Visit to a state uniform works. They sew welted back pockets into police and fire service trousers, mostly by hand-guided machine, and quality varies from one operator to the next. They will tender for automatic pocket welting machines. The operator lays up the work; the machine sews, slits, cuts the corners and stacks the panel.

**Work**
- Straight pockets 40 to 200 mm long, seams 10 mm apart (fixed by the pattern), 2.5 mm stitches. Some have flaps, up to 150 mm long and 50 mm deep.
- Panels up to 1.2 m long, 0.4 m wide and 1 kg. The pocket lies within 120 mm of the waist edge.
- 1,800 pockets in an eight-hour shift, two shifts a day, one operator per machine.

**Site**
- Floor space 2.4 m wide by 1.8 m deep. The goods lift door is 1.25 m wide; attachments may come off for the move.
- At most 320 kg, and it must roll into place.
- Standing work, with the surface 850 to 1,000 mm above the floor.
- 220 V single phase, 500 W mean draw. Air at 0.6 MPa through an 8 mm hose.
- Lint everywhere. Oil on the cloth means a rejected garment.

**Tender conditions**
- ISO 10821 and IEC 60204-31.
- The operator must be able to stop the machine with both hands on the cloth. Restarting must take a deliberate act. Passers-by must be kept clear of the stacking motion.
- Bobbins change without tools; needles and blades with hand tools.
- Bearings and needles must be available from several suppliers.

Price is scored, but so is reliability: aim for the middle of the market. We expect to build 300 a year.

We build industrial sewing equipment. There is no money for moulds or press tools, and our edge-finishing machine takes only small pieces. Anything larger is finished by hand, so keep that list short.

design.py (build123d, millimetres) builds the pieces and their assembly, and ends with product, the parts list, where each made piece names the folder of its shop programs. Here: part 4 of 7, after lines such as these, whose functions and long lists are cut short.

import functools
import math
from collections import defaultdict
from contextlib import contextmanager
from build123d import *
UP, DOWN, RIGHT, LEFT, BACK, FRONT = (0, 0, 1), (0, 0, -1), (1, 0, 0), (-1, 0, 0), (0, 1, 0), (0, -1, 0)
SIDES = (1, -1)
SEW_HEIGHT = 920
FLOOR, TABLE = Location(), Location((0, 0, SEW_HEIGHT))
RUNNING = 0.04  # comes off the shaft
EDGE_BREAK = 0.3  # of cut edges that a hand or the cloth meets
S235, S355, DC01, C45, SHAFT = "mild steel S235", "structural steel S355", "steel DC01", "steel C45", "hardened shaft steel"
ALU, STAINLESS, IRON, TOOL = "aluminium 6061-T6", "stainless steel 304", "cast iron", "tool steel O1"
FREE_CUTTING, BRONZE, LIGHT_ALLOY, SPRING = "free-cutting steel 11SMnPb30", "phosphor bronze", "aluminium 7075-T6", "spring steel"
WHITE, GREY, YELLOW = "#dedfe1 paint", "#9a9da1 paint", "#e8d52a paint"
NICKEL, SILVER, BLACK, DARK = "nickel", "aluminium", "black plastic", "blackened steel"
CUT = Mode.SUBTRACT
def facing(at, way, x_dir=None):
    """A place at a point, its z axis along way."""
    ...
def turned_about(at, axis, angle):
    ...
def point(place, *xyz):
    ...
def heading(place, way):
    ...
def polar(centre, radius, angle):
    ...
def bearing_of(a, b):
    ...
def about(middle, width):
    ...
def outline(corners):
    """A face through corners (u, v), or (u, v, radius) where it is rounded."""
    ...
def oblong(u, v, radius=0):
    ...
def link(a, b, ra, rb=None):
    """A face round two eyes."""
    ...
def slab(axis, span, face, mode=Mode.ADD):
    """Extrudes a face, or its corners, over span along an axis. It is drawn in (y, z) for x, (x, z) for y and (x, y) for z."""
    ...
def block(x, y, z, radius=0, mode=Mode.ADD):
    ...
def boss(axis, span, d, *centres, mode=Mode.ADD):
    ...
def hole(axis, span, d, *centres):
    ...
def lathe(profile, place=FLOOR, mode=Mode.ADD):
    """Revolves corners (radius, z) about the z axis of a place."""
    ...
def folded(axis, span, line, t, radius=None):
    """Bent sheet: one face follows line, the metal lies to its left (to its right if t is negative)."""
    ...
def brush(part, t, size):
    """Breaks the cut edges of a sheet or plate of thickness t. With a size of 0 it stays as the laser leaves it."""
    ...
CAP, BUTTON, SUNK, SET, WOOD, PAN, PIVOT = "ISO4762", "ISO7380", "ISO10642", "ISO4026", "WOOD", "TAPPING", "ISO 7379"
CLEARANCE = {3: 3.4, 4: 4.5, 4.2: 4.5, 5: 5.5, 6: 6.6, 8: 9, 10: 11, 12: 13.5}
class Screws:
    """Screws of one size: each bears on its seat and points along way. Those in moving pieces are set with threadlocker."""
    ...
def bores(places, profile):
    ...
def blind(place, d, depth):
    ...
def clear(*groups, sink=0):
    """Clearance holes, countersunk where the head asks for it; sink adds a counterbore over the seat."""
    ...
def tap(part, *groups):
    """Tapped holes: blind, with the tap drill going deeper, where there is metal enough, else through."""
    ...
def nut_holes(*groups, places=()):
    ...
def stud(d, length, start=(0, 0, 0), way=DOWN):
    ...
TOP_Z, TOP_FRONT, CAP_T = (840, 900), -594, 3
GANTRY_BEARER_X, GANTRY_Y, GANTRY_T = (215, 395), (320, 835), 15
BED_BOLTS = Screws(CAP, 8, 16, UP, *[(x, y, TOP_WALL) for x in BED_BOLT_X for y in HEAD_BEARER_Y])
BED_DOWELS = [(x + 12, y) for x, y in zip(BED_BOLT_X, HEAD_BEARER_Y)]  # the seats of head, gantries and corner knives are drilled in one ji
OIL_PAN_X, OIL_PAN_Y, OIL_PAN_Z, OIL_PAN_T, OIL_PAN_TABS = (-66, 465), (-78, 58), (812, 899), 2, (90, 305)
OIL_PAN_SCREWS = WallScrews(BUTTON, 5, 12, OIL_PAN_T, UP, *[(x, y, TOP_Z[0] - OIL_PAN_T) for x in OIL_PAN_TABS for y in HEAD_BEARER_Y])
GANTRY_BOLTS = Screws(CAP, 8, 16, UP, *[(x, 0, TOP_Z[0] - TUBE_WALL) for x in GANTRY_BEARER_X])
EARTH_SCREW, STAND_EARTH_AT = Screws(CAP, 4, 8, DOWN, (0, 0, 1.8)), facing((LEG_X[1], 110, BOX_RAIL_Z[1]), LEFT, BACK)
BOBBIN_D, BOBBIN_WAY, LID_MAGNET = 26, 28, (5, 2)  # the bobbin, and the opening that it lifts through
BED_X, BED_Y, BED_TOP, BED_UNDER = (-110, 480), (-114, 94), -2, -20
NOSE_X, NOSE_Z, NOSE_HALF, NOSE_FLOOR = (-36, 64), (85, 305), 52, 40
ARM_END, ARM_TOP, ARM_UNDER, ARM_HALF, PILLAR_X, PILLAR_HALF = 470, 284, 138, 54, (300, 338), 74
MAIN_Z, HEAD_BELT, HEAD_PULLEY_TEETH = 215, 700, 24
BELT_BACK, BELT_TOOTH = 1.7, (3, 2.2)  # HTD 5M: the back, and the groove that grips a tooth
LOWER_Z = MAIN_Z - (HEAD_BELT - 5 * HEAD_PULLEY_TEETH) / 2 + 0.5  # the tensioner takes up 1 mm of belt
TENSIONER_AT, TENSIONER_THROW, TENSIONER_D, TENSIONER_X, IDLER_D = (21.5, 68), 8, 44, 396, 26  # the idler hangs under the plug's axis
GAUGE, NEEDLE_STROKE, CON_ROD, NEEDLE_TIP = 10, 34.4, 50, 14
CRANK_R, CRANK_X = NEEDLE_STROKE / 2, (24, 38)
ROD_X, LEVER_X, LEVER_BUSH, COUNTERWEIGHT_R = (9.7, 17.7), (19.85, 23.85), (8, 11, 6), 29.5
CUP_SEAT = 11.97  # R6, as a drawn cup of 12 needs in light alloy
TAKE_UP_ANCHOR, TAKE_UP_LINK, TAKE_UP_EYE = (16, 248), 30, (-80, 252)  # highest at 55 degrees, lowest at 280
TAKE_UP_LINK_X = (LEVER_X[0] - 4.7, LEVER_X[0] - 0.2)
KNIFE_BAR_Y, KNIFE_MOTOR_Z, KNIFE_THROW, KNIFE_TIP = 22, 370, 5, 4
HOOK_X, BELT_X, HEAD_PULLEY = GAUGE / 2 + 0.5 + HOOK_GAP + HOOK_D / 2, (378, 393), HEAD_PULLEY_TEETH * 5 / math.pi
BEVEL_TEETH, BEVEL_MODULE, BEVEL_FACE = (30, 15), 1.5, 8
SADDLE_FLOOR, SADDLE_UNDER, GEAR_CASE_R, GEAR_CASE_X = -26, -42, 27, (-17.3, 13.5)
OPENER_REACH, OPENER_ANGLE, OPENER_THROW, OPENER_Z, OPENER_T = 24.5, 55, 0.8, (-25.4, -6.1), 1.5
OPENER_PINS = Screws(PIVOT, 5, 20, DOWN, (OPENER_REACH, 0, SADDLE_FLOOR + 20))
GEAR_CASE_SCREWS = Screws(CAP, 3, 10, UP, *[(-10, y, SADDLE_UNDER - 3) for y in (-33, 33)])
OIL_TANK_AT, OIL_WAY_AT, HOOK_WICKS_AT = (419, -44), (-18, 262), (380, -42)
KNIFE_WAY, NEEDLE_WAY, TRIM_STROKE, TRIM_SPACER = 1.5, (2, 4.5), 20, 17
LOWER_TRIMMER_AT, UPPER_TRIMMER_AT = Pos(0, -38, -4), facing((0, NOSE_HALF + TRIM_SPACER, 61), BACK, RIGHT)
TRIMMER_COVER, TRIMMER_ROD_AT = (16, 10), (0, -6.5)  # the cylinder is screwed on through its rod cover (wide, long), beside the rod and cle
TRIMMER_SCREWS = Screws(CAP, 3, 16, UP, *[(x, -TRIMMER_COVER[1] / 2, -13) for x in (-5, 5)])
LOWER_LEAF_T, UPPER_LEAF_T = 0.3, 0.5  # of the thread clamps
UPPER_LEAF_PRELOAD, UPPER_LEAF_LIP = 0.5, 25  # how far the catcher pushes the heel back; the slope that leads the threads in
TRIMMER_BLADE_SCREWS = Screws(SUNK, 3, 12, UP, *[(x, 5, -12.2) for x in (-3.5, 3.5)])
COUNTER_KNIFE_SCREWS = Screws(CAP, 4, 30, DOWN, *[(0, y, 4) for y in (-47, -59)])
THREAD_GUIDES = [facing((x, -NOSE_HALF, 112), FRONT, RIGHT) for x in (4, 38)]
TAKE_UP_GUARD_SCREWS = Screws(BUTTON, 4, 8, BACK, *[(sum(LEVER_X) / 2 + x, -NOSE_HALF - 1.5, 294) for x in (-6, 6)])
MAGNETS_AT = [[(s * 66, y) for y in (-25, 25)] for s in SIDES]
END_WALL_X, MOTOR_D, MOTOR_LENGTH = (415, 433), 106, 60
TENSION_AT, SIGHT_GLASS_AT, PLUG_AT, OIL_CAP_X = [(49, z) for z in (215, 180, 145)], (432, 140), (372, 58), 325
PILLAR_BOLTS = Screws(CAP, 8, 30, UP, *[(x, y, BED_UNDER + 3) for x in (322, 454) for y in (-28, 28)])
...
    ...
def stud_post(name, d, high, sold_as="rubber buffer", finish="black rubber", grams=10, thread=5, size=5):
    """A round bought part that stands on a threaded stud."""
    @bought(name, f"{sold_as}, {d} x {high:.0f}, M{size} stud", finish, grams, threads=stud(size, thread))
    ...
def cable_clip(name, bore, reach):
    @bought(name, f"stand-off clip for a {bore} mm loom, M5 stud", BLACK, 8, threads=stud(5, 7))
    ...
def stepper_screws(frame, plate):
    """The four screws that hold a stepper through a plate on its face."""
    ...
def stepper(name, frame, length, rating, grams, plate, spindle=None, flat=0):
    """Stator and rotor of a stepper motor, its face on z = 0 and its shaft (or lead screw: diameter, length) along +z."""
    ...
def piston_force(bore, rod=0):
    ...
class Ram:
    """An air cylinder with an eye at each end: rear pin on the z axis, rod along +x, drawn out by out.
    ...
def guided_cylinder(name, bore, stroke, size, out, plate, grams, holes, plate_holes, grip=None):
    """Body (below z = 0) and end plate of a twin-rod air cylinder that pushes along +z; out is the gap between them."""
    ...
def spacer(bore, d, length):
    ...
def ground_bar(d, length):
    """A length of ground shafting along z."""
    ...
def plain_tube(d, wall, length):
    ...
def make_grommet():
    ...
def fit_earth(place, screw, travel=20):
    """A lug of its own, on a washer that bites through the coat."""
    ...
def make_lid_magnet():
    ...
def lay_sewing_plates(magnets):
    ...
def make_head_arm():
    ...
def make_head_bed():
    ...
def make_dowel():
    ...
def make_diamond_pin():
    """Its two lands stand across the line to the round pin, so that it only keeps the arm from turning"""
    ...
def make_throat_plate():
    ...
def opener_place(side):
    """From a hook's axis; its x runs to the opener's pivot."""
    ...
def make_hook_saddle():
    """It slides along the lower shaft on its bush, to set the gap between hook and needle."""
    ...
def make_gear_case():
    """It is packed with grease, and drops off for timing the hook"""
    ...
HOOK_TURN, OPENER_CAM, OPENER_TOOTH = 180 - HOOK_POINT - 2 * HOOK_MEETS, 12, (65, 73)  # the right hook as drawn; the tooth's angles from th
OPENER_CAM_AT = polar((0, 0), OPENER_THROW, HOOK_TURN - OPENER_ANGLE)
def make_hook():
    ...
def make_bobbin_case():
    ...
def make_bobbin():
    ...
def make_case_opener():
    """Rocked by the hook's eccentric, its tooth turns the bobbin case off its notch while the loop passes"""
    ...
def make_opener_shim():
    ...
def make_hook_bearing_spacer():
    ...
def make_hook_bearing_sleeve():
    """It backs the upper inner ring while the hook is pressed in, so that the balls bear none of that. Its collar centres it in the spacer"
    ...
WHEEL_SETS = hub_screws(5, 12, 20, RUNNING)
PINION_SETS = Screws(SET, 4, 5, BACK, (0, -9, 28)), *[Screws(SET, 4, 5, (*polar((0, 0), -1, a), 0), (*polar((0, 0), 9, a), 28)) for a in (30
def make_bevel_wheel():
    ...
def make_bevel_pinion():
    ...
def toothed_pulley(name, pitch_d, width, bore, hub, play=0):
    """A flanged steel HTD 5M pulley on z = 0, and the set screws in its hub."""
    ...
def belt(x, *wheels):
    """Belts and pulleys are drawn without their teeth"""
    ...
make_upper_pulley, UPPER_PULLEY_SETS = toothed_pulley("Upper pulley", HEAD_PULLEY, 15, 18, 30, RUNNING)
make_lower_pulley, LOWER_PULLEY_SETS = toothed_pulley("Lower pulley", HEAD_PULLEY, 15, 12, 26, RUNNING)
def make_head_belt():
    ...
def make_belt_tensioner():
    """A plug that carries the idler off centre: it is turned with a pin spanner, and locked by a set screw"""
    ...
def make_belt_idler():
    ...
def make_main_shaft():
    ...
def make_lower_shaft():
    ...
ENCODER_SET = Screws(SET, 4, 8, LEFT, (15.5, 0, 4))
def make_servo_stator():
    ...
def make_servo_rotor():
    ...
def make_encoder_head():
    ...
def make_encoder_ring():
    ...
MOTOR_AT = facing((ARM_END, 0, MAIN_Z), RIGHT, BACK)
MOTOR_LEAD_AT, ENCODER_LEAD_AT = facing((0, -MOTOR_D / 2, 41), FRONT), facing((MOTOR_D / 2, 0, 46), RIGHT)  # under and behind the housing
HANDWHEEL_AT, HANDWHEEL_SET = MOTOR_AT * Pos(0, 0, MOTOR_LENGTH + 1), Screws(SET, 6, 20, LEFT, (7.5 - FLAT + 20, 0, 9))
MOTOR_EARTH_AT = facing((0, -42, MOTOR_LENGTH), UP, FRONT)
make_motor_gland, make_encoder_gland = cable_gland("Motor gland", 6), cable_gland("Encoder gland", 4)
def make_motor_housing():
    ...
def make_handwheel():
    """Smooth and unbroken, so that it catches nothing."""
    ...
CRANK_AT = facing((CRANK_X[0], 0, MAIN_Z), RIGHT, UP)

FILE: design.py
@made("Crank", C45, DARK)
def make_crank():
    """Its weight balances what turns with the pin, and half of the needle bar."""
    edge = math.sqrt(COUNTERWEIGHT_R ** 2 - 4 ** 2)
    weight = Wire([Edge.make_three_point_arc((-4, edge), (-COUNTERWEIGHT_R, 0), (-4, -edge)), Edge.make_line((-4, -edge), (-4, edge))])
    with BuildPart() as p:
        slab("z", (0, 14), link((0, 0), (CRANK_R, 0), 15, 7))
        slab("z", (0, 14), Face(weight))
        fillet([edge for edge in p.edges().filter_by(Axis.Z) if abs(edge.center().X + 4) < 0.01 and abs(edge.center().Y) < 20], 6.5)
        boss("z", (14, 18), 21)
        hole("z", (0, 18), 15)
        tap(p, *[screws.at(CRANK_AT.inverse()) for screws in (CRANK_PIN, *CRANK_SETS)])
    return p.part


@made("Connecting rod", LIGHT_ALLOY, SILVER)
def make_connecting_rod():
    """A needle bearing is pressed into its big end, a bush into its small one."""
    with BuildPart() as p:
        slab("x", ROD_X, link((0, 0), (0, -CON_ROD), 9.5, 8))
        hole("x", ROD_X, CUP_SEAT, (0, 0))
        hole("x", ROD_X, 11, (0, -CON_ROD))
        slab("x", ROD_X, link((0, -15), (0, 14 - CON_ROD), 5, 4.5), CUT)
    return p.part


@made("Bar stud", C45, DARK)
def make_bar_stud():
    r, end = 4 - RUNNING / 2, ROD_X[1]
    with BuildPart() as p:
        lathe([(0, -10), (6.5, -10), (7, -9.5), (7, ROD_X[0] - 0.1), (r, ROD_X[0] - 0.1), (r, end - 0.5), (r - 0.5, end), (0, end)], facing((0, 0, 0), RIGHT))
        hole("z", (-7, 7), 8)
        tap(p, STUD_SET)
    return p.part


@made("Take-up lever", LIGHT_ALLOY, "#70747a aluminium")
def make_take_up_lever():
    with BuildPart() as p:
        slab("x", LEVER_X, link(CRANK_PIN_AT, TAKE_UP_KNEE, 9, 6))
        slab("x", LEVER_X, link(CRANK_PIN_AT, TAKE_UP_EYE, 6.5, 4))
        hole("x", LEVER_X, 11, CRANK_PIN_AT)
        hole("x", LEVER_X, 2.8, TAKE_UP_EYE, polar(TAKE_UP_EYE, 5, bearing_of(TAKE_UP_EYE, CRANK_PIN_AT)))  # one for each thread
        tap(p, KNEE_PIN)
    return p.part


@made("Take-up link", BRONZE, "bronze")
def make_take_up_link():
    with BuildPart() as p:
        slab("x", TAKE_UP_LINK_X, link(TAKE_UP_KNEE, TAKE_UP_ANCHOR, 5.5, 7))
        hole("x", TAKE_UP_LINK_X, 5, TAKE_UP_KNEE)
        hole("x", TAKE_UP_LINK_X, 8, TAKE_UP_ANCHOR)
    return p.part


@made("Take-up post", C45, DARK)
def make_take_up_post():
    r, length = 4 - RUNNING / 2, NOSE_FLOOR + 1 - ANCHOR_SCREW.places[0].position.X
    with BuildPart() as p:
        lathe([(2.6, 0), (r, 0), (r, 4.8), (6, 4.8), (6, length), (2.6, length)])
    return p.part


@made("Take-up guard", STAINLESS, "stainless steel")
def make_take_up_guard():
    with BuildPart() as p:
        folded("x", about(sum(LEVER_X) / 2, 22), [(-NOSE_HALF, 300), (-NOSE_HALF, 284), (-90, 284), (-90, 175)], -1.5)
        clear(TAKE_UP_GUARD_SCREWS)
    return p.part


@bought("Thread guide", "thread guide with two ceramic eyes and thread-break sensor 24 V, M4 stud", "chrome", 3, threads=stud(4, 6))
def make_thread_guide():
    with BuildPart() as p:
        lathe([(0, -6), (2, -6), (2, 0), (3.5, 0), (3.5, 4), (0, 4)])
        slab("y", about(0, 2), oblong(about(0, 12), (4, 11), 2))
        hole("y", about(0, 2), 2.5, (-3, 8), (3, 8))
    return p.part


TRIMMER = f"miniature block air cylinder, bore 10, stroke {TRIM_STROKE}, with end block"
TRIM_EDGE_Y, TRIM_BEVEL, COUNTER_EDGE_Y, COUNTER_BEVEL = 21, 30, 37, 45


@bought("Trimmer cylinder body", TRIMMER, SILVER, 22)
def make_trimmer_cylinder_body():
    with BuildPart() as p:
        block(about(0, 14), (-40, 0), (-13, 0), 1.5)
        block(about(0, TRIMMER_COVER[0]), (-TRIMMER_COVER[1], 0), (-13, 0), 1.5)
        hole("y", (-30, 0), 4.1, TRIMMER_ROD_AT)
        clear(TRIMMER_SCREWS)
    return p.part


@bought("Trimmer cylinder rod", TRIMMER, NICKEL, 8)
def make_trimmer_cylinder_rod():
    with BuildPart() as p:
        block(about(0, 15), (1, 9), (-12.2, -3 - LOWER_LEAF_T), 1)
        boss("y", (-TRIM_STROKE - 8, 1), 4, TRIMMER_ROD_AT)
        clear(TRIMMER_BLADE_SCREWS)
    return p.part


@made("Bobbin thread knife", TOOL, "steel")
def make_bobbin_thread_knife():
    """It slides under the throat plate, and shears the threads against the needle slots."""
    with BuildPart() as p:
        block(about(0, 14), (1, TRIM_EDGE_Y), (-3, 0))
        slab("x", about(0, 14), [(TRIM_EDGE_Y, 0), (TRIM_EDGE_Y, -3), (TRIM_EDGE_Y - 3 / math.tan(math.radians(TRIM_BEVEL)), -3)], CUT)
        tap(p, TRIMMER_BLADE_SCREWS)
    return p.part


@made("Bobbin thread clamp", SPRING, "steel", flexible=True)
def make_bobbin_thread_clamp():
    """It lies on the knife's bevel: its lip catches the cut ends, and the return stroke draws them out and holds them"""
    heel = (TRIM_EDGE_Y - 3 / math.tan(math.radians(TRIM_BEVEL)), -3)
    nip = polar(heel, 3.2, TRIM_BEVEL)
    with BuildPart() as p:
        folded("x", about(0, 14), [(1, -3), heel, nip, polar(nip, 3.2, -TRIM_BEVEL)], -LOWER_LEAF_T, 4 * LOWER_LEAF_T)
        clear(TRIMMER_BLADE_SCREWS)
    return p.part


@made("Needle thread clamp", SPRING, "steel", flexible=True)
def make_needle_thread_clamp():
    """Its heel presses on the catcher's barbs, and holds the cut ends on the needles' side"""
    inner = 4 * UPPER_LEAF_T
    rounded_off = (inner + UPPER_LEAF_T) * (math.tan(math.radians(90 + UPPER_LEAF_LIP) / 2) - 1)
    heel = (31, -3 + UPPER_LEAF_PRELOAD + rounded_off)
    with BuildPart() as p:
        folded("x", about(0, TRIMMER_COVER[0]), [(-TRIMMER_COVER[1], -13), (heel[0], -13), heel, polar(heel, 6.5, -UPPER_LEAF_LIP)], -UPPER_LEAF_T, inner)
        clear(TRIMMER_SCREWS.at(Pos(0, 0, -UPPER_LEAF_T)))
    return p.part


@made("Trimmer shim", SPRING, "steel")
def make_trimmer_shim():
    with BuildPart() as p:
        block(about(0, 14), (1, 9), (-3 - LOWER_LEAF_T, -3), 1)
        clear(TRIMMER_BLADE_SCREWS)
    return p.part


@made("Trimmer spacer", ALU, SILVER)
def make_trimmer_spacer():
    with BuildPart() as p:
        block(about(0, 18), (-66, -41), (-TRIM_SPACER, 0))
        clear(COUNTER_KNIFE_SCREWS)
    return p.part


@made("Needle thread catcher", TOOL, "steel")
def make_needle_thread_catcher():
    """Its head goes down between the threads, and its barbs draw them up past the counter knife."""
    half = [(7, 1), (7, 9), (3, 14, 3), (3, 33.5), (6.6, 32.4, 0.3), (3, 36)]
    with BuildPart() as p:
        slab("z", (-3, 0), [(s * x, *rest) for s in SIDES for x, *rest in half[::s]])
        tap(p, TRIMMER_BLADE_SCREWS)
    return p.part


@made("Counter knife", TOOL, "steel")
def make_counter_knife():
    half = [(9, -66, 3), (9, 4, 3), (6.2, 10, 3), (6.2, COUNTER_EDGE_Y)]
    with BuildPart() as p:
        slab("z", (0, 4), [(s * x, *rest) for s in SIDES for x, *rest in half[::s]])
        slab("x", about(0, 14), [(COUNTER_EDGE_Y, 0), (COUNTER_EDGE_Y, 4), (COUNTER_EDGE_Y - 4 / math.tan(math.radians(COUNTER_BEVEL)), 4)], CUT)
        clear(COUNTER_KNIFE_SCREWS)
        tap(p, TRIMMER_SCREWS)
    return p.part


@made("Needle bar", SHAFT, "steel")
def make_needle_bar():
    """It is hollow, to keep the moving mass low."""
    with BuildPart() as p:
        boss("z", (0, 266), 8 - RUNNING)
        hole("z", (0, 266), 5)
    return p.part


@made("Knife bar", SHAFT, "steel")
def make_knife_bar():
    return ground_bar(8 - RUNNING, 279)


@made("Needle holder", C45, DARK)
def make_needle_holder():
    with BuildPart() as p:
        block((-9, 9), (-7, 6), (50, 69), 2)
        hole("z", (61, 69), 8)
        for s in SIDES:
            blind(facing((s * GAUGE / 2, 0, 50), DOWN), 2, 9)
        tap(p, NEEDLE_BAR_SET)
        hole("y", (-7, 6), 3, *[(s * GAUGE / 2, 54) for s in SIDES])  # M3
    return p.part


@bought("Needle", "sewing machine needle DPx17, size 16, 2.0 shank", "chrome", 0.6)
def make_needle():
    with BuildPart() as p:
        lathe([(0, 0), (0.5, 4), (0.5, 27), (1, 30), (1, 44), (0, 44)])
    return p.part


@made("Knife holder", C45, DARK)
def make_knife_holder():
    with BuildPart() as p:
        block((-6.5, 6.5), (9, KNIFE_BAR_Y + 7), (54, 68), 2)
        block((0.5, 6.5), (9, 19), (36, 54), 2)
        hole("z", (56, 68), 8, (0, KNIFE_BAR_Y))
        tap(p, KNIFE_SCREWS, KNIFE_BAR_SET)
    return p.part


KNIFE_EDGE = ((7, 15), (17, KNIFE_TIP))


@made("Centre knife", TOOL, "steel")
def make_centre_knife():
    (heel_y, heel_z), (tip_y, tip_z) = KNIFE_EDGE
    with BuildPart() as p:
        slab("x", (-0.5, 0.5), [*KNIFE_EDGE, (18.5, 30), (18.5, 53.5, 1), (9.5, 53.5, 1), (9.5, 30)])
        clear(KNIFE_SCREWS)
        along = Plane(origin=(-0.5, heel_y, heel_z), x_dir=RIGHT, z_dir=(0, tip_y - heel_y, tip_z - heel_z))
        inward = 2 / math.tan(math.radians(20)) * (1 if along.y_dir.Z > 0 else -1)
        extrude(along.offset(-8) * outline([(0, 0), (2, 0), (2, inward)]), 32, dir=along.z_dir, mode=CUT)
    return p.part


make_knife_stator, make_knife_rotor = stepper("Knife motor", 57, 41, "0.55 N m, 2 A", 450, 3)
make_knife_sensor = stud_post("Knife sensor", 12, 44, "inductive proximity switch 24 V", "#e07a1c plastic", 20, 11)


@made("Knife motor bracket", S235, NICKEL)
def make_knife_motor_bracket():
    with BuildPart() as p:
        folded("y", about(KNIFE_BAR_Y, 62), [(22, NOSE_Z[1]), (58, NOSE_Z[1]), (58, 404), (37, 404)], 3)
        hole("x", (50, 60), 38.5, (KNIFE_BAR_Y, KNIFE_MOTOR_Z))
        clear(KNIFE_BRACKET_SCREWS, KNIFE_SENSOR_STUD, stepper_screws(57, 3).at(KNIFE_MOTOR_AT))
        nut_holes(KNIFE_COVER_SCREWS)
    return p.part


@made("Eccentric", FREE_CUTTING, DARK)
def make_eccentric():
    with BuildPart() as p:
        lathe([(0, 18), (11.5, 18), (12, 18.5), (12, 49.5), (11.5, 50), (0, 50)], facing((0, KNIFE_BAR_Y, KNIFE_MOTOR_Z), RIGHT))
        blind(facing((50, KNIFE_BAR_Y, KNIFE_MOTOR_Z), RIGHT), 8, 14)
        tap(p, ECCENTRIC_PIN, ECCENTRIC_SET)
    return p.part


@made("Knife motor cover", DC01, WHITE)
def make_knife_motor_cover():
    top, low = 405.5, NOSE_Z[1] + 1
    with BuildPart() as p:
        folded("y", (-13, 100), [(-22, low), (-22, top), (104, top), (104, low + 25)], -1.5)
        folded("x", (-18.5, 100.5), [(-16.5, low), (-16.5, top), (100, top)], -1.5)
        slab("x", (-22, 104), [(88, top), (88, top - 4), (100, 362), (100, top)], CUT)  # the back slopes
        clear(KNIFE_COVER_SCREWS)
    return p.part


@made("Face plate", ALU, WHITE)
def make_face_plate():
    with BuildPart() as p:
        slab("x", (NOSE_X[0] - 10, NOSE_X[0]), oblong((-NOSE_HALF, NOSE_HALF), NOSE_Z, 7))
        clear(FACE_SCREWS, sink=6)
        tap(p, BINDER_PIVOT, SIDE_PLATE_SCREWS)
    return p.part


@bought("Thread tensioner", "thread tension assembly with discs, spring, thumb nut and release solenoid 24 V 3 W, M6 stud", "chrome", 50, threads=stud(6, 9))
def make_thread_tensioner():
    with BuildPart() as p:
        lathe([(0, -9), (3, -9), (3, 0), (11, 0), (11, 9), (13, 9), (13, 10), (10, 11.5), (13, 13), (13, 14), (8, 15), (5, 23), (10, 23), (10, 29), (8, 31), (0, 31)])
    return p.part


@bought("Oil sight glass", "oblong oil level gauge 74 x 24, hollow M10 stud with tube nipple", BLACK, 25, threads=stud(10, 8))
def make_oil_sight_glass():
    with BuildPart() as p:
        slab("z", (0, 5), link((-25, 0), (25, 0), 12))
        slab("z", (3, 5), link((-22, 0), (22, 0), 5), CUT)
        boss("z", (-8, 0), 10)
        hole("z", (-8, 1.5), 4)
    return p.part


make_oil_tank = stud_post("Oil tank", 26, 180, "wick oiler with a tank of 80 ml, filler, gauge port and four wicks in tubes", "clear", 45, 8)


def rubber_plug(name, d, cap):
    @bought(name, f"rubber plug for a {d} mm hole", "#d5d6d8 rubber", 6, material="rubber NBR")
    def make_plug():
        with BuildPart() as p:
            lathe([(0, -7), (d / 2 - 1, -7), (d / 2, -6), (d / 2, 0), (cap / 2, 0), (cap / 2 - 2, 2.5), (0, 3)])
        return p.part
    return make_plug


make_pillar_plug, make_oil_cap = rubber_plug("Pillar plug", 20.5, 30), rubber_plug("Oil cap", 24.5, 52)


OIL_PAN_INLET = (-42, 858)


@made("Oil pan", DC01, WHITE)
def make_oil_pan():
    """It catches drips and lint, and shuts the gears and the belt in. It is no oil bath: a felt in it takes up what the wicks let fall."""
    (x0, x1), (y0, y1), (floor, rim), top, t = OIL_PAN_X, OIL_PAN_Y, OIL_PAN_Z, TOP_Z[0] - OIL_PAN_T, OIL_PAN_T
    with BuildPart() as p:
        folded("x", (x0 + 4.5, x1 - 4.5), [(y0, top - t), (y0, floor), (y1, floor), (y1, top - t)], t)
        folded("y", (y0 + 4.5, y1 - 4.5), [(x0, rim), (x0, floor), (x1, floor), (x1, rim)], t)
        hole("x", (x0, x0 + t), 20, OIL_PAN_INLET)
        for x in OIL_PAN_TABS:
            folded("x", about(x, 40), [(y0 - 34, top), (y0, top), (y0, floor), (y1, floor), (y1, top), (y1 + 34, top)], t)
        clear(OIL_PAN_SCREWS)
    return p.part


def along_x(x, z, y=0):
    return TABLE * facing((x, y, z), RIGHT, DOWN)


def across_x(x, z):
    """On a shaft of the head, its x toward the shaft's flats."""
    return TABLE * facing((x, 0, z), RIGHT, BACK)


def trimmer(name, blade, place, riding=None, standing=None):
    """A cylinder with its blade, screwed onto the plate that the blade slides on. A thread clamp rides with the blade, or stands on the cylinder."""
    with aside(name, heading(place, DOWN), 20):
        parts = unit([(make_trimmer_cylinder_body, place, "frame"), (make_trimmer_cylinder_rod, place, name)])
        put(riding or make_trimmer_shim, place, heading(place, UP), 10, name)
        knife = put(blade, place, heading(place, UP), 10, name)
        fasten(TRIMMER_BLADE_SCREWS, place, body=name)
    if standing:
        BENDS.append([put(standing, place, heading(place, DOWN), 15), knife])
    fasten(TRIMMER_SCREWS, place * Pos(0, 0, -UPPER_LEAF_T * bool(standing)))
    joint(name, "slide", "frame", name, point(place, 0, 0, -8), heading(place, BACK), (0, TRIM_STROKE))
    drive(name, parts, piston_force(10, 4), 200, piston_force(10))
    PORTS[name] = [("frame", point(place, 7, y, -7), heading(place, RIGHT)) if standing else ("frame", point(place, 0, y, -13), heading(place, DOWN)) for y in (-11, -19)]


def build_hook(side, name):
    """One saddle with its hook, opener and pinion; gives its place, the wheel's place and the pinion."""
    at, opener = TABLE * Pos(side * HOOK_X, 0, 0), f"{name} opener"
    turned, opener_at, pinion_at = at * Rot(0, 0, 90 - 90 * side), at * opener_place(side), at * facing((0, 0, LOWER_Z), UP, LEFT)
    wheel_at = at * facing((0, 0, LOWER_Z), LEFT, BACK)
    with aside(f"{name} saddle", DOWN, 90):
        saddle = put(make_hook_saddle, at)
        races = [bearing(688, at * Pos(0, 0, SADDLE_FLOOR - 14), saddle, "frame", name, 20)]
        for maker, body in ((make_hook_bearing_spacer, "frame"), (make_hook_bearing_sleeve, name)):  # they are faced to one length, as a pair
            put(maker, at * Pos(0, 0, SADDLE_FLOOR - 9), UP, 15, body)
        races.append(bearing(688, at * Pos(0, 0, SADDLE_FLOOR - 5), saddle, "frame", name))
        press_bush((12, 16, 10), at * facing((14, 0, LOWER_Z), RIGHT), saddle)
        put(make_opener_shim, opener_at * Pos(OPENER_REACH, 0, SADDLE_FLOOR), UP, 10)
        with aside(name):  # a tube under the lower inner ring is the anvil
            put(make_hook, turned * Rot(0, 0, HOOK_TURN), body=name, join="press", to=races)
            put(make_case_opener, opener_at, heading(opener_at, RIGHT), 35, opener)
        fasten(OPENER_PINS, opener_at)
        for maker in (make_bobbin_case, make_bobbin):
            put(maker, turned * Rot(0, 0, 180), UP, 20)
        with aside(f"{name} pinion", DOWN, 22):  # the hook is turned to tighten these screws
            pinion = put(make_bevel_pinion, pinion_at, body=name)
            for screws in PINION_SETS[1:]:
                fasten(screws, pinion_at, body=name)
        fasten(PINION_SETS[0], pinion_at, body=name)
    fasten(SADDLE_SCREWS, at)
    joint(name, "hinge", "frame", name, point(at, 0, 0, -33), UP)
    joint(opener, "hinge", "frame", opener, point(opener_at, OPENER_REACH, 0, -16), UP)
    cam = point(opener_at, *OPENER_CAM_AT, -25)
    LOOPS.append({"between": [opener, name], "type": "slot", "at": cam, "axis": UP, "along": (cam - point(opener_at, OPENER_REACH, 0, -25)).normalized()})
    return at, wheel_at, pinion

def build_bed():
    bed = put(make_head_bed, TABLE)
    magnets = [[put(make_lid_magnet, TABLE * Pos(*at, BED_TOP - LID_MAGNET[1]), UP, 6, join="glue", to=[bed]) for at in pair] for pair in MAGNETS_AT]
    hooks = {name: build_hook(side, name) for side, name in zip(SIDES, ("right hook", "left hook"))}
    with aside("throat plate", UP, 25):  # with the lids, the needle holder and the ruler, it is changed for another gauge
        put(make_throat_plate, TABLE)
        trimmer("bobbin thread trimmer", make_bobbin_thread_knife, TABLE * LOWER_TRIMMER_AT, riding=make_bobbin_thread_clamp)
    fasten(THROAT_SCREWS, TABLE)
    for maker, (x, y) in zip((make_dowel, make_diamond_pin), PILLAR_DOWELS):
        put(maker, TABLE * Pos(x, y, BED_TOP - DOWEL_SEAT), UP, 20, join="press", to=[bed])
    for x, y in BED_DOWELS:
        put(make_dowel, TABLE * Pos(x, y, BED_UNDER - 12), DOWN, 20, join="press", to=[bed])
    put(make_oil_tank, TABLE * Pos(*OIL_TANK_AT, BED_TOP), UP, 12)
    return bed, hooks, magnets


def build_shafts(bed, arm, ring, hooks):
    """Belt and pulleys go into the pillar first; each shaft is then pushed through its pulley, and so through the belt."""
    upper_at, lower_at = (across_x(BELT_X[0] - 2, z) for z in (MAIN_Z, LOWER_Z))
    with aside("upper pulley", DOWN, 340):  # the shaft is turned a quarter to tighten this screw
        upper = put(make_upper_pulley, upper_at, body="main shaft")
        fasten(UPPER_PULLEY_SETS[1], upper_at, body="main shaft")
    lower = put(make_lower_pulley, lower_at, DOWN, 60, "lower shaft")
    head_belt = put(make_head_belt, TABLE, in_place="threaded")
    shaft = put(make_main_shaft, TABLE * Pos(0, 0, MAIN_Z), RIGHT, 450, "main shaft", "press", [ring])
    JOINS.append([bearing(6202, along_x(ARM_END - 11, MAIN_Z), arm, "frame", "main shaft", 90), shaft, "press"])
    fasten(UPPER_PULLEY_SETS[0], upper_at, body="main shaft", travel=70)
    for name, (_, wheel_at, pinion) in hooks.items():
        wheel = put(make_bevel_wheel, wheel_at, DOWN, 30, "lower shaft")
        COUPLES.append({"follows": name, "drive": "lower shaft", "ratio": BEVEL_TEETH[0] / BEVEL_TEETH[1], "between": [pinion, wheel]})
    lower_shaft = put(make_lower_shaft, TABLE * Pos(0, 0, LOWER_Z), RIGHT, 500, "lower shaft")
    JOINS.append([bearing(6001, along_x(END_WALL_X[1] - 8, LOWER_Z), bed, "frame", "lower shaft", 15), lower_shaft, "press"])
    for screws, place in ((LOWER_PULLEY_SETS, lower_at), *((WHEEL_SETS, wheel_at) for _, wheel_at, _ in hooks.values())):
        for one in screws:
            fasten(one, place, body="lower shaft")
    for at, _, _ in hooks.values():
        put(make_gear_case, at, DOWN, 65)
        fasten(GEAR_CASE_SCREWS, at)
    with aside("belt tensioner", RIGHT, 110):
        put(make_belt_tensioner, TABLE)
        idler = put(make_belt_idler, along_x(TENSIONER_X - 20, IDLER_AT[1], IDLER_AT[0]), LEFT, body="belt idler")
        fasten(TENSIONER_PIN, TABLE)
    fasten(TENSIONER_SET, TABLE, travel=35)
    for name, y, z in (("main shaft", 0, MAIN_Z), ("lower shaft", 0, LOWER_Z), ("belt idler", *IDLER_AT)):
        joint(name, "hinge", "frame", name, on_table(sum(BELT_X) / 2, y, z), RIGHT)
    COUPLES.append({"follows": "lower shaft", "drive": "main shaft", "between": [lower, upper], "belt": head_belt})
    COUPLES.append({"follows": "belt idler", "drive": "main shaft", "between": [idler, upper], "belt": head_belt, "crossed": True})
    return shaft


def connecting_rod(name, y, z, way, travel):
    with aside(f"{name} rod", way, travel):
        rod = put(make_connecting_rod, TABLE * Pos(0, y, z), body=f"{name} rod")
        put(make_needle_bearing, along_x(ROD_X[0], z, y), RIGHT, 10, f"{name} rod", "press", [rod])
        press_bush((8, 11, 8), along_x(ROD_X[0], z - CON_ROD, y), rod, f"{name} rod")


def crank_slider(name, shaft, y, pin_z, bar, bar_z):
    """A connecting rod from a crank pin down to the stud on a bar that slides in the nose."""
    stud_at = TABLE * Pos(0, y, pin_z - CON_ROD)
    put(make_bar_stud, stud_at, LEFT, 60, f"{name} bar")
    put(bar, TABLE * Pos(0, y, bar_z), UP, 290, f"{name} bar")
    fasten(STUD_SET, stud_at, body=f"{name} bar")
    joint(f"{name} rod", "hinge", shaft, f"{name} rod", on_table(16, y, pin_z), RIGHT)
    joint(f"{name} bar", "slide", "frame", f"{name} bar", on_table(0, y, 100), UP)
    LOOPS.append({"between": [f"{name} rod", f"{name} bar"], "at": on_table(16, y, pin_z - CON_ROD), "axis": RIGHT})


def build_arm(arm, shaft):
    """The ball bearings are sealed and the gears greased; wicks from the oil tank feed the needle drive and the hooks."""
    rotor = put(make_servo_rotor, TABLE * MOTOR_AT, RIGHT, 85, "main shaft", "press", [shaft])
    put(make_encoder_ring, along_x(ARM_END + 44, MAIN_Z), RIGHT, 40, "main shaft")
    fasten(ENCODER_SET, along_x(ARM_END + 44, MAIN_Z), body="main shaft")
    with aside("sewing motor", RIGHT, 85):
        housing = put(make_motor_housing, TABLE * MOTOR_AT)
        put(make_encoder_head, along_x(ARM_END + 45, MAIN_Z), LEFT, 60, join="glue", to=[housing])
        stator = put(make_servo_stator, along_x(ARM_END + 2, MAIN_Z), LEFT, 45, join="glue", to=[housing])
        for maker, at in ((make_motor_gland, MOTOR_LEAD_AT), (make_encoder_gland, ENCODER_LEAD_AT)):
            put(maker, TABLE * MOTOR_AT * at, heading(MOTOR_AT * at, UP), 10)
    fasten(MOTOR_SCREWS, TABLE)
    fit_earth(TABLE * MOTOR_AT * MOTOR_EARTH_AT, EARTH_SCREW)
    put(make_handwheel, TABLE * HANDWHEEL_AT, RIGHT, 20, "main shaft")
    fasten(HANDWHEEL_SET, TABLE * HANDWHEEL_AT, body="main shaft", travel=30)
    drive("main shaft", (stator, rotor), 1.8, 3000 * 6, 5.4)

    with aside("crank", LEFT, 90):  # the shaft is turned a quarter to tighten this screw
        put(make_crank, TABLE * CRANK_AT, body="main shaft")
        fasten(CRANK_SETS[1], TABLE, body="main shaft")
    fasten(CRANK_SETS[0], TABLE, body="main shaft", travel=60)
    with aside("take-up lever", FRONT, 90):
        press_bush(LEVER_BUSH, along_x(LEVER_X[1] - LEVER_BUSH[2], CRANK_PIN_AT[1]), put(make_take_up_lever, TABLE, body="take-up lever"), "take-up lever")
    put(make_take_up_post, TABLE * ANCHOR_SCREW.places[0] * Rot(180, 0, 0), LEFT, 90)
    put(make_take_up_link, TABLE, LEFT, 70, "take-up link")
    fasten(ANCHOR_SCREW, TABLE)
    fasten(KNEE_PIN, TABLE, body="take-up lever")
    connecting_rod("needle", *CRANK_PIN_AT, LEFT, 70)
    put(inner_ring(16), TABLE * CRANK_PIN.places[0] * Rot(180, 0, 0), LEFT, 70, "main shaft")
    fasten(CRANK_PIN, TABLE, body="main shaft")
    joint("take-up lever", "hinge", "main shaft", "take-up lever", on_table(22, *CRANK_PIN_AT), RIGHT)
    joint("take-up link", "hinge", "frame", "take-up link", on_table(17, *TAKE_UP_ANCHOR), RIGHT)
    LOOPS.append({"between": ["take-up lever", "take-up link"], "at": on_table(17, *TAKE_UP_KNEE), "axis": RIGHT})
    crank_slider("needle", "main shaft", 0, CRANK_PIN_AT[1], make_needle_bar, 61)
    put(make_needle_holder, TABLE, DOWN, 15, "needle bar")
    fasten(NEEDLE_BAR_SET, TABLE, body="needle bar")
    for side in SIDES:
        put(make_needle, TABLE * Pos(side * GAUGE / 2, 0, NEEDLE_TIP), DOWN, 10, "needle bar")
    fasten(NEEDLE_SETS, TABLE, body="needle bar")

    with aside("knife motor bracket"):
        set_nuts(put(make_knife_motor_bracket, TABLE), KNIFE_COVER_SCREWS, places=[TABLE])
    fasten(KNIFE_BRACKET_SCREWS, TABLE)
    put(make_knife_sensor, TABLE * KNIFE_SENSOR_STUD.places[0], UP, 13)
    motor = unit([(make_knife_stator, TABLE * KNIFE_MOTOR_AT, "frame"), (make_knife_rotor, TABLE * KNIFE_MOTOR_AT, "centre knife")], RIGHT, 30)
    fasten(stepper_screws(57, 3), TABLE * KNIFE_MOTOR_AT)
    with aside("eccentric", LEFT, 20):  # it is turned a quarter for the key
        put(make_eccentric, TABLE, body="centre knife")
        fasten(ECCENTRIC_SET, TABLE, body="centre knife")
    connecting_rod("knife", KNIFE_BAR_Y, KNIFE_MOTOR_Z + KNIFE_THROW, BACK, 40)
    put(inner_ring(10), TABLE * ECCENTRIC_PIN.places[0] * Rot(180, 0, 0), LEFT, 20, "centre knife")
    fasten(ECCENTRIC_PIN, TABLE, body="centre knife")
    joint("centre knife", "hinge", "frame", "centre knife", point(TABLE * KNIFE_MOTOR_AT, 0, 0, 0), RIGHT)
    drive("centre knife", motor, 0.25, 1500 * 6, 0.55)  # running and holding torque
    crank_slider("knife", "centre knife", KNIFE_BAR_Y, KNIFE_MOTOR_Z + KNIFE_THROW, make_knife_bar, 56)
    put(make_knife_holder, TABLE, DOWN, 15, "knife bar")
    fasten(KNIFE_BAR_SET, TABLE, body="knife bar")
    put(make_centre_knife, TABLE, LEFT, 15, "knife bar")
    fasten(KNIFE_SCREWS, TABLE, body="knife bar")
    put(make_knife_motor_cover, TABLE, UP, 105)
    fasten(KNIFE_COVER_SCREWS, TABLE)
    put(make_trimmer_spacer, TABLE * UPPER_TRIMMER_AT, BACK)
    with aside("counter knife", BACK):
        put(make_counter_knife, TABLE * UPPER_TRIMMER_AT)
        trimmer("needle thread trimmer", make_needle_thread_catcher, TABLE * UPPER_TRIMMER_AT, standing=make_needle_thread_clamp)
    fasten(COUNTER_KNIFE_SCREWS, TABLE * UPPER_TRIMMER_AT)
    put(make_take_up_guard, TABLE, FRONT)
    fasten(TAKE_UP_GUARD_SCREWS, TABLE)
    for place in THREAD_GUIDES:  # the threads, and the stand for their cones, are left off
        put(make_thread_guide, TABLE * place, FRONT, 10)
    put(make_face_plate, TABLE, LEFT)
    fasten(FACE_SCREWS, TABLE)
    for x, z in TENSION_AT:
        put(make_thread_tensioner, TABLE * facing((x, -NOSE_HALF, z), FRONT), FRONT, 12)
    put(make_oil_sight_glass, TABLE * facing((SIGHT_GLASS_AT[0], -PILLAR_HALF, SIGHT_GLASS_AT[1]), FRONT, UP), FRONT, 12)
    put(make_pillar_plug, TABLE * facing((PLUG_AT[0], -PILLAR_HALF, PLUG_AT[1]), FRONT), FRONT, 12, join="press", to=[arm])
    put(make_oil_cap, TABLE * Pos(OIL_CAP_X, 0, ARM_TOP), UP, 12, join="press", to=[arm])


def build_head():
    with aside("head", UP, 120):
        bed, hooks, magnets = build_bed()
        with aside("arm", UP, 200):
            arm = put(make_head_arm, TABLE)
            for y in (0, KNIFE_BAR_Y):
                press_bush((8, 12, 30), TABLE * Pos(0, y, NOSE_Z[1] - 30), arm)
                press_bush((8, 12, 50), TABLE * facing((0, y, 122), DOWN), arm)
            ring = bearing(6202, TABLE * facing((NOSE_FLOOR + 13, 0, MAIN_Z), LEFT), arm, "frame", "main shaft")
        fasten(PILLAR_BOLTS, TABLE)
        build_arm(arm, build_shafts(bed, arm, ring, hooks))
    fasten(BED_BOLTS, travel=200)
    with aside("oil pan", path=[(0, 0, -72), (0, -130, 0), (0, 0, -170)]):
        pan = put(make_oil_pan)
        put(make_grommet, facing((OIL_PAN_X[0], *OIL_PAN_INLET), LEFT), LEFT, 15, join="snap", to=[pan])
    fasten(OIL_PAN_SCREWS, travel=240)
    lay_sewing_plates(magnets)


# ---------------------------------------------------------------- gantry, carriage and clamps


@made("Gantry", S235, GREY)
def make_gantry():
    nose, front, back = GANTRY_X
    low = TOP_Z[0] - SEW_HEIGHT
    with BuildPart() as p:
        slab("y", about(0, GANTRY_T), [(front, low), (back, low), (back, GANTRY_TOP, 8), (nose, GANTRY_TOP, 4), (nose, BEAM_Z[1], 10), (front, BEAM_Z[1], 30)])
        slab("y", about(0, GANTRY_T), oblong((front + 55, back - 50), (10, 205), 30), CUT)
        clear(BEAM_SCREWS)
        tap(p, GANTRY_BOLTS.at(TABLE.inverse()), ROLLER_ARM_SCREWS, COVER_SCREWS, BELT_GUARD_SCREWS, CLIP_STUD.at(HEAD_LOOM_CLIP_AT))
    return p.part


@made("Beam", ALU, SILVER)
def make_beam():
    with BuildPart() as p:
        block(about(0, 60), BEAM_Y, BEAM_Z)
        tap(p, GUIDE_SCREWS, FEED_BRACKET_SCREWS, BEAM_SCREWS.at(*GANTRIES), IDLER_BRACKET_SCREWS)
        tap(p, STOP_PLATE_SCREWS.at(*BEAM_ENDS), Screws(CAP, 5, 5, RIGHT, (-30, *HOME_SENSOR_AT)))
    return p.part


@made("Stop plate", S235, NICKEL)
def make_stop_plate():
    with BuildPart() as p:
        slab("y", (0, STOP_PLATE_T), oblong(about(0, STOP_PLATE_W), STOP_PLATE_Z, 4))
        clear(STOP_PLATE_SCREWS)
    return p.part


IDLER_BRACKET_SCREWS = Screws(CAP, 5, 16, LEFT, *[(36, FEED_PULLEY_Y[0] + y, 220) for y in (-14, 14)])
IDLER_HUB = (8.1, 12, 30)  # bore, outside, length: the inner rings and the spacer between them
IDLER_PIN = Screws(CAP, 8, 40, LEFT, (36 + IDLER_HUB[2], FEED_PULLEY_Y[0], FEED_Z))  # it clamps the hub to the plate
FEED_IDLER = "toothed idler HTD 5M, 20 teeth, 25 wide, with two sealed 608 bearings and their spacer, bore 8"
BALL_RAIL = "ball rail guide, size 20, 780 long, with two long blocks and wipers"


@made("Idler plate", S235, NICKEL)
def make_idler_plate():
    y = FEED_PULLEY_Y[0]
    with BuildPart() as p:
        slab("x", (30, 36), [(y - 24, 229, 4), (y - 24, 205, 10), (y - 10, FEED_Z - 11, 8), (y + 10, FEED_Z - 11, 8), (y + 24, 205, 10), (y + 24, 229, 4)])
        clear(IDLER_BRACKET_SCREWS)
        tap(p, IDLER_PIN)
    return p.part


@bought("Guide rail", BALL_RAIL, "steel", 1710)
def make_guide_rail():
    top = BEAM_Z[0]
    with BuildPart() as p:
        slab("y", GUIDE_Y, guide_section(0))
        clear(GUIDE_SCREWS, sink=9)
    return p.part


def guide_section(play):
    half = [(10, 0), (10, -5), (7.5, -7.5), (7.5, -10), (10, -12.5), (10, -17.5 - play)]
    return [(s * (x + play), BEAM_Z[0] + z) for s in SIDES for x, z in half[::s]]


@bought("Guide block", BALL_RAIL, "steel", 390, threads=BLOCK_SCREWS.threads(12))
def make_guide_block():
    y = about(0, GUIDE_BLOCK[1])
    with BuildPart() as p:
        block(about(0, GUIDE_BLOCK[0]), y, (CARRIAGE_Z[1], BEAM_Z[0] - 4.6))
        slab("y", y, guide_section(0.03), CUT)
        tap(p, BLOCK_SCREWS)
    return p.part


make_carriage_stop = stud_post("Carriage stop", *BUFFER, "rubber buffer 57 Shore A on a steel base", grams=22, size=BUFFER_STUD[0], thread=BUFFER_STUD[1])
make_head_loom_clip, make_carriage_loom_clip = cable_clip("Head loom clip", 14, 22), cable_clip("Carriage loom clip", 16, 71)
make_feed_stator, make_feed_rotor = stepper("Feed motor", 86, 118, "closed loop with encoder, 4.5 N m, 6 A", 3200, FEED_BRACKET_T, flat=25)
make_feed_pulley, FEED_PULLEY_SETS = toothed_pulley("Feed pulley", FEED_PULLEY, 25, 14, 26)


@bought("Feed idler hub", FEED_IDLER, "steel", 14, material="steel")
def make_feed_idler_hub():
    return plain_tube(IDLER_HUB[1], (IDLER_HUB[1] - IDLER_HUB[0]) / 2, IDLER_HUB[2])


@bought("Feed idler", FEED_IDLER, SILVER, 51)
def make_feed_idler():
    r, bore = FEED_PULLEY / 2 - 0.6, IDLER_HUB[1] / 2 + 0.05
    with BuildPart() as p:
        lathe([(bore, 0.2), (8, 0.2), (8, 0.5), (r + 3, 0.5), (r + 3, 1.5), (r, 1.5), (r, 27.5), (r + 3, 27.5), (r + 3, 29), (8, 29), (8, 29.8), (bore, 29.8)])
    return p.part


@bought("Feed belt", "toothed belt HTD 1400-5M-25", "black rubber", 130, material="rubber CR")
def make_feed_belt():
    return belt(FEED_BELT_X, *[((y, FEED_Z), FEED_PULLEY / 2) for y in FEED_PULLEY_Y])


@made("Feed motor bracket", S235, NICKEL)
def make_feed_motor_bracket():
    x, top, t = FEED_MOTOR_AT.position.X, BEAM_Z[1] + FEED_BRACKET_T, FEED_BRACKET_T
    with BuildPart() as p:
        folded("y", about(FEED_PULLEY_Y[1], 88), [(-28, top), (x, top), (x, FEED_Z - 45)], -t, 5)
        hole("x", (x - t, x), 73.4, (FEED_PULLEY_Y[1], FEED_Z))
        clear(stepper_screws(86, FEED_BRACKET_T).at(FEED_MOTOR_AT))
        for x, y, _ in (seat.position for seat in FEED_BRACKET_SCREWS.places):  # slots, to tension the belt
            slab("z", (BEAM_Z[1], top), link((x, y - 4), (x, y + 1.5), CLEARANCE[6] / 2), CUT)
    return p.part


@made("Belt guard", DC01, GREY)
def make_belt_guard(edge=EDGE_BREAK):
    (x0, x1), (y0, y1, tail), low, t = BELT_GUARD_X, BELT_GUARD_Y, BELT_GUARD_Z, BELT_GUARD_T
    with BuildPart() as p:
        folded("y", (y0 + t, y1), [(x0, low), (x1, low), (x1, BEAM_Z[1] - t), (x1 + 24, BEAM_Z[1] - t)], t)
        block((x0, x1 - 13), (y1, tail), (low, low + t))  # under the motor's pulley
        brush(p, t, edge)
        clear(BELT_GUARD_SCREWS.at(*GANTRIES))
    return p.part


@made("Idler hood", DC01, GREY)
def make_idler_hood():
    y, t = BELT_GUARD_Y[0], BELT_GUARD_T
    with BuildPart() as p:
        folded("x", (BELT_GUARD_X[0], BELT_GUARD_X[1] - t), [(y + t, BELT_GUARD_Z + 3), (y + t, 211), (COVER_Y[0] + 8, 211)], t)
    return p.part


@bought("Home sensor", "inductive proximity switch 24 V, M5 stud", "#e07a1c plastic", 25, threads=stud(5, 5))
def make_home_sensor():
    with BuildPart() as p:
        block((-10, 36), about(0, 17), (0, 17), 2)
        boss("z", (-5, 0), 5)
    return p.part


@made("Carriage plate", ALU, SILVER)
def make_carriage_plate():
    (y0, y1), (front, back) = about(CARRIAGE_Y, 38), CARRIAGE_ENDS
    with BuildPart() as p:
        slab("z", CARRIAGE_Z, [(-35, front, 4), (35, front, 4), (35, y0, 5), (73.5, y0, 4), (73.5, y1, 4), (35, y1, 5), (35, back, 4), (-48, back, 4), (-48, 718, 4), (-35, 712, 5)])
        clear(BLOCK_SCREWS.at(*BLOCKS), CHEEK_SCREWS.at(*[Pos(s * sum(CHEEK_X) / 2, 0, 0) for s in SIDES]))
        tap(p, BELT_CLAMP_SCREWS, HOME_TARGET, Screws(CAP, *BUFFER_STUD, DOWN, (0, 0, 0)).at(*BUFFERS))
    return p.part


def belt_grooves():
    """The belt's teeth sit in them."""
    return [link((FEED_BELT_X[0] - 2, y), (FEED_BELT_X[1] - 1, y), BELT_TOOTH[0] / 2) for y in range(CARRIAGE_Y - 15, CARRIAGE_Y + 16, 5)]


@made("Belt clamp", ALU, SILVER)
def make_belt_clamp():
    """Drawn down on the plate, it squeezes the belt's back by 0.2."""
    z, land = CARRIAGE_Z[1], CARRIAGE_Z[1] + BELT_BACK - 0.2
    with BuildPart() as p:
        block((FEED_BELT_X[0], 73.5), about(CARRIAGE_Y, 36), (z, z + 8))
        block((FEED_BELT_X[0], FEED_BELT_X[1] + 0.5), about(CARRIAGE_Y, 36), (z, land), mode=CUT)
        for groove in belt_grooves():
            slab("z", (z, land + BELT_TOOTH[1]), groove, CUT)
        clear(BELT_CLAMP_SCREWS)
    return p.part


def clamp_pins(side):
    """Pivot and guide pin of the arm, and the upper and lower pin of its cylinder."""
    inward, head = (-side, 0, 0), side * (CHEEK_X[1] + 40)
    return (Screws(PIVOT, 12, 40, inward, (head, *CLAMP_PIVOT_AT)), Screws(PIVOT, 8, 40, inward, (head, *CLAMP_GUIDE_AT)),
            Screws(PIVOT, 8, 10, inward, (side * ARM_X[0], *CLAMP_RAM_AT[0])), Screws(PIVOT, 8, 10, (side, 0, 0), (side * CHEEK_X[1], *CLAMP_RAM_AT[1])))


def presser_pins(side):
    """Pivot of the flap presser, and the rear and front pin of its cylinder."""
    outward = (side, 0, 0)
    return (Screws(PIVOT, 5, 30, outward, (side * (ARM_X[0] - 30), *PRESSER_PIVOT_AT)), Screws(PIVOT, 5, 25, outward, (side * (ARM_X[0] - 25), *PRESSER_RAM_AT[0])),
            Screws(PIVOT, 5, 7, (-side, 0, 0), (side * (PRESSER_X[1] + 7), *PRESSER_RAM_AT[1])))


def shoe_pins(side):
    """The shoe's pivot, and the pin that limits its rocking."""
    return Screws(PIVOT, 5, 5, (side, 0, 0), *[(side * (SHOE_X[0] - 5), FOOT_Y + y, SHOE_PIN_Z) for y in (0, SHOE_STOP)])


@made("Carriage cheek", ALU, SILVER)
def make_carriage_cheek():
    top, (y, z), (front, back), toe = CARRIAGE_Z[0], CLAMP_PIVOT_AT, about(CLAMP_GUIDE_AT[0], 26), CLAMP_GUIDE_AT[1] - 13
    with BuildPart() as p:
        slab("x", CHEEK_X, [(front, top), (front, toe, 10), (back, toe, 10), (back, 121, 6), (660, 121, 25), (y - 20, z - 18, 14), (y + 20, z - 18, 14), (y + 20, top)])
        hole("x", CHEEK_X, 10, CLAMP_PIVOT_AT)  # M10
        hole("x", CHEEK_X, 6, CLAMP_GUIDE_AT, CLAMP_RAM_AT[0])  # M6
        tap(p, CHEEK_SCREWS.at(Pos(sum(CHEEK_X) / 2, 0, 0)), CLIP_STUD.at(CARRIAGE_LOOM_CLIP_AT))
    return p.part


def clamp_guide_slot():
    """The guide's screw passes through it, with the arm raised or lowered."""
    (y, z), sunk = CLAMP_GUIDE_AT, point(CLAMP_RAISED.inverse(), 0, *CLAMP_GUIDE_AT)
    return link((y, z + 1), (sunk.Y, sunk.Z - 1), 4.6)

@made("Clamp arm", LIGHT_ALLOY, SILVER)
def make_clamp_arm():
    (y, z), (ear, pin_z) = CLAMP_PIVOT_AT, CLAMP_GUIDE_AT
    with BuildPart() as p:
        slab("x", ARM_X, [(200, 20, 5), (295, 17, 60), (350, 24, 60), (600, 24, 200), (y + 17, z - 16, 14), (y + 17, z + 17, 14), (620, 49, 200), (ear + 22, 49, 8), (ear + 12, pin_z + 13, 8),
                          (ear - 12, pin_z + 13, 8), (ear - 24, 49, 10), (380, 50, 80), (285, 42, 60), (200, 42, 5)])
        hole("x", ARM_X, 16, CLAMP_PIVOT_AT)
        slab("x", ARM_X, clamp_guide_slot(), CUT)
        hole("x", ARM_X, 6, CLAMP_RAM_AT[1], *BRIDGE_SCREWS_AT)  # M6
        hole("x", ARM_X, 4, PRESSER_PIVOT_AT, PRESSER_RAM_AT[0])  # M4
    return p.part


@made("Clamp guide washer", BRONZE, "bronze")
def make_clamp_guide_washer():
    return spacer(*CLAMP_WASHER)


def bridge_screws(side):
    return Screws(CAP, 6, 25, (-side, 0, 0), *[(side * BRIDGE_X[1], *at) for at in BRIDGE_SCREWS_AT])


@made("Foot bridge", ALU, SILVER)
def make_foot_bridge():
    """It spreads the arm's force along the foot, and spans the folding cylinder."""
    seat = FOOT_Z[1]
    corners = [(-108, seat), (-24, seat), (-24, 31, 4), (24, 31, 4), (24, seat), (108, seat), (108, 38, 6), (40, 48, 30), (-40, 48, 30), (-108, 28, 6)]
    with BuildPart() as p:
        slab("x", BRIDGE_X, [(FOOT_Y + y, *rest) for y, *rest in corners])
        for d, at in zip((CLEARANCE[6], 8.2), BRIDGE_SCREWS_AT):  # the wide hole lets the foot be set to lie flat under load
            hole("x", BRIDGE_X, d, at)
        tap(p, FOOT_SCREWS.at(Pos(0, FOOT_Y, 0)))
    return p.part


@made("Clamp foot", ALU, "#70747a aluminium")
def make_clamp_foot():
    end = FOOT_LENGTH / 2
    half = [(FOOT_EDGE, end, 3), (58, end, 6), (BRIDGE_X[1] + 4, 115, 20), (BRIDGE_X[1] + 4, 32, 6), (BRIDGE_X[1] + 51, 24, 5)]
    with BuildPart() as p:
        slab("z", FOOT_Z, [(x, s * y, r) for s in SIDES for x, y, r in half[::s]])
        clear(FOOT_SCREWS)
        tap(p, FOLDER_SCREWS.at(FOLDER_AT))
    return p.part


@made("Sole", "foam", "#8a5a30 foam")
def make_sole():
    with BuildPart() as p:
        block((FOOT_EDGE, 56), about(0, FOOT_LENGTH - 4), (0, FOOT_Z[0]), 3)
    return p.part


make_folder_body, make_folder_plate = guided_cylinder("Folder", 10, FOLD_STROKE, (42, 20, 49), 1, 9, 110, FOLDER_SCREWS, FOLD_PLATE_SCREWS, 2)


@made("Folding plate", STAINLESS, "stainless steel")
def make_folding_plate():
    """Its lip turns the welt over the ruler's sole, and holds it beside the needle."""
    t, under, slope = 2, FOOT_Z[1] + 0.1, math.radians(FOLD_SLOPE)
    tip = (FOLD_LIP[0] + FOLD_STROKE + t * math.sin(slope), FOLD_LIP[1])
    with BuildPart() as p:
        folded("y", about(0, 270), [tip, (tip[0] + (under - tip[1]) / math.tan(slope), under), (BRIDGE_X[0] - 0.5, under)], t)
        block((BRIDGE_X[0] - 0.5, BRIDGE_X[1] + 0.5), about(0, 42), (under, under + t))  # the tongue reaches under the bridge to the cylinder
        clear(FOLD_PLATE_SCREWS.at(FOLDER_AT))
    return p.part


@bought("Reflective tape", "self-adhesive retro-reflective tape, 6 x 250", "#c9ccd2 plastic", 0.4, material="PET")
def make_reflective_tape():
    with BuildPart() as p:
        block(about(EYE_X + FOLD_STROKE + 1, 6), about(0, 250), (FOOT_Z[1] + 2.1, SHOE_Z[0]))
    return p.part


@made("Flap presser", STAINLESS, "stainless steel")
def make_flap_presser():
    (y, z), crank, (low, high) = PRESSER_PIVOT_AT, PRESSER_RAM_AT[1], about(SHOE_PIN_Z, 12)
    with BuildPart() as p:
        slab("x", PRESSER_X, [(FOOT_Y - 6, low, 5), (y - 15, low, 15), (y + 8, z - 8, 7), (y + 7, crank[1] + 7, 6), (y - 7, crank[1] + 7, 6), (y - 9, z + 6, 12), (FOOT_Y - 6, high, 5)])
        hole("x", PRESSER_X, 5 + RUNNING, (FOOT_Y, SHOE_PIN_Z))
        hole("x", PRESSER_X, round(5 + 2 * SHOE_STOP * math.radians(SHOE_ROCK), 1), (FOOT_Y + SHOE_STOP, SHOE_PIN_Z))
        clear(presser_pins(1)[0])
        tap(p, presser_pins(1)[2])
    return p.part


@made("Presser shoe", ALU, SILVER)
def make_presser_shoe():
    (front, back), low = about(FOOT_Y, SHOE_LENGTH), SHOE_Z[1]
    with BuildPart() as p:
        slab("x", SHOE_X, [(front, low), (back, low), (back, low + 5, 2), (FOOT_Y + 30, SHOE_PIN_Z + 6, 20), (FOOT_Y - 30, SHOE_PIN_Z + 6, 20), (front, low + 5, 2)])
        tap(p, shoe_pins(1))
    return p.part


@made("Shoe sponge", "foam", "#8a5a30 foam")
def make_shoe_sponge():
    with BuildPart() as p:
        block(about(0, SHOE_LENGTH), about(0, SHOE_X[1] - SHOE_X[0]), SHOE_Z, 1)
    return p.part


@made("Presser pivot spacer", FREE_CUTTING, NICKEL)
def make_presser_pivot_spacer():
    return spacer(5.1, 10, 25.6)


@made("Presser anchor spacer", FREE_CUTTING, NICKEL)
def make_presser_anchor_spacer():
    return spacer(5.1, 10, 19)


CLAMP_RAISED = turned_about((0, *CLAMP_PIVOT_AT), LEFT, CLAMP_LIFT)
CLAMP_RAM = Ram("Clamp cylinder", 32, 10, 0, (point(CLAMP_RAISED, 0, *CLAMP_RAM_AT[1]) - Vector(0, *CLAMP_RAM_AT[0])).length, 8, 9.6, 38, True, 260)
PRESSER_RAM = Ram("Presser cylinder", 10, 5, 5, math.dist(*PRESSER_RAM_AT), 5, 5.6, 52, False, 45)


@made("Top cover", DC01, WHITE)
def make_top_cover(edge=EDGE_BREAK):
    (x0, x1), (y0, y1), top = COVER_X, COVER_Y, COVER_TOP
    with BuildPart() as p:
        folded("y", (y0, y1 - 5), [(x0, top), (x1, top), (x1, 130)], -2)
        folded("x", (x0, x1 - 5), [(y0, top), (y1, top), (y1, 135)], -2)
        hole("z", (top - 2, top), 13, *[(x, y) for x in (-19, 19) for y in GANTRY_Y])
        block((33, 99), (y0 - 10, GANTRY_Y[0] + 12), (top - 2, top), 2, CUT)  # it comes off without the roller arm
        brush(p, 2, edge)
        clear(COVER_SCREWS.at(*GANTRIES))
        nut_holes(BLUE_SCREWS)
    return p.part


@made("Blue cover", "acrylic", "#2f6fc0 clear")
def make_blue_cover():
    crest, knee = Vector(BLUE_LINE[1][0], 0, BLUE_LINE[1][1]), Vector(BLUE_LINE[2][0], 0, BLUE_LINE[2][1])
    down = (knee - crest).normalized()
    slope, short = Plane(origin=crest, x_dir=BACK, z_dir=Vector(BACK).cross(down)), knee - down * 14
    with BuildPart() as p:
        folded("y", (BLUE_FRONT[1], COVER_Y[1]), BLUE_LINE, 3, 6)
        folded("y", BLUE_FRONT, [*BLUE_LINE[:2], (short.X, short.Z)], 3, 6)
        extrude(slope * outline([(BLUE_FRONT[0] - 1, 20), (260, 100, 30), (345, (short - crest).length + 1), (BLUE_FRONT[0] - 1, 150)]), 5, both=True, mode=CUT)
        bores(BLUE_SCREWS.places, [(2.75, 0), (2.75, -3)])  # with room to grow when warm
    return p.part
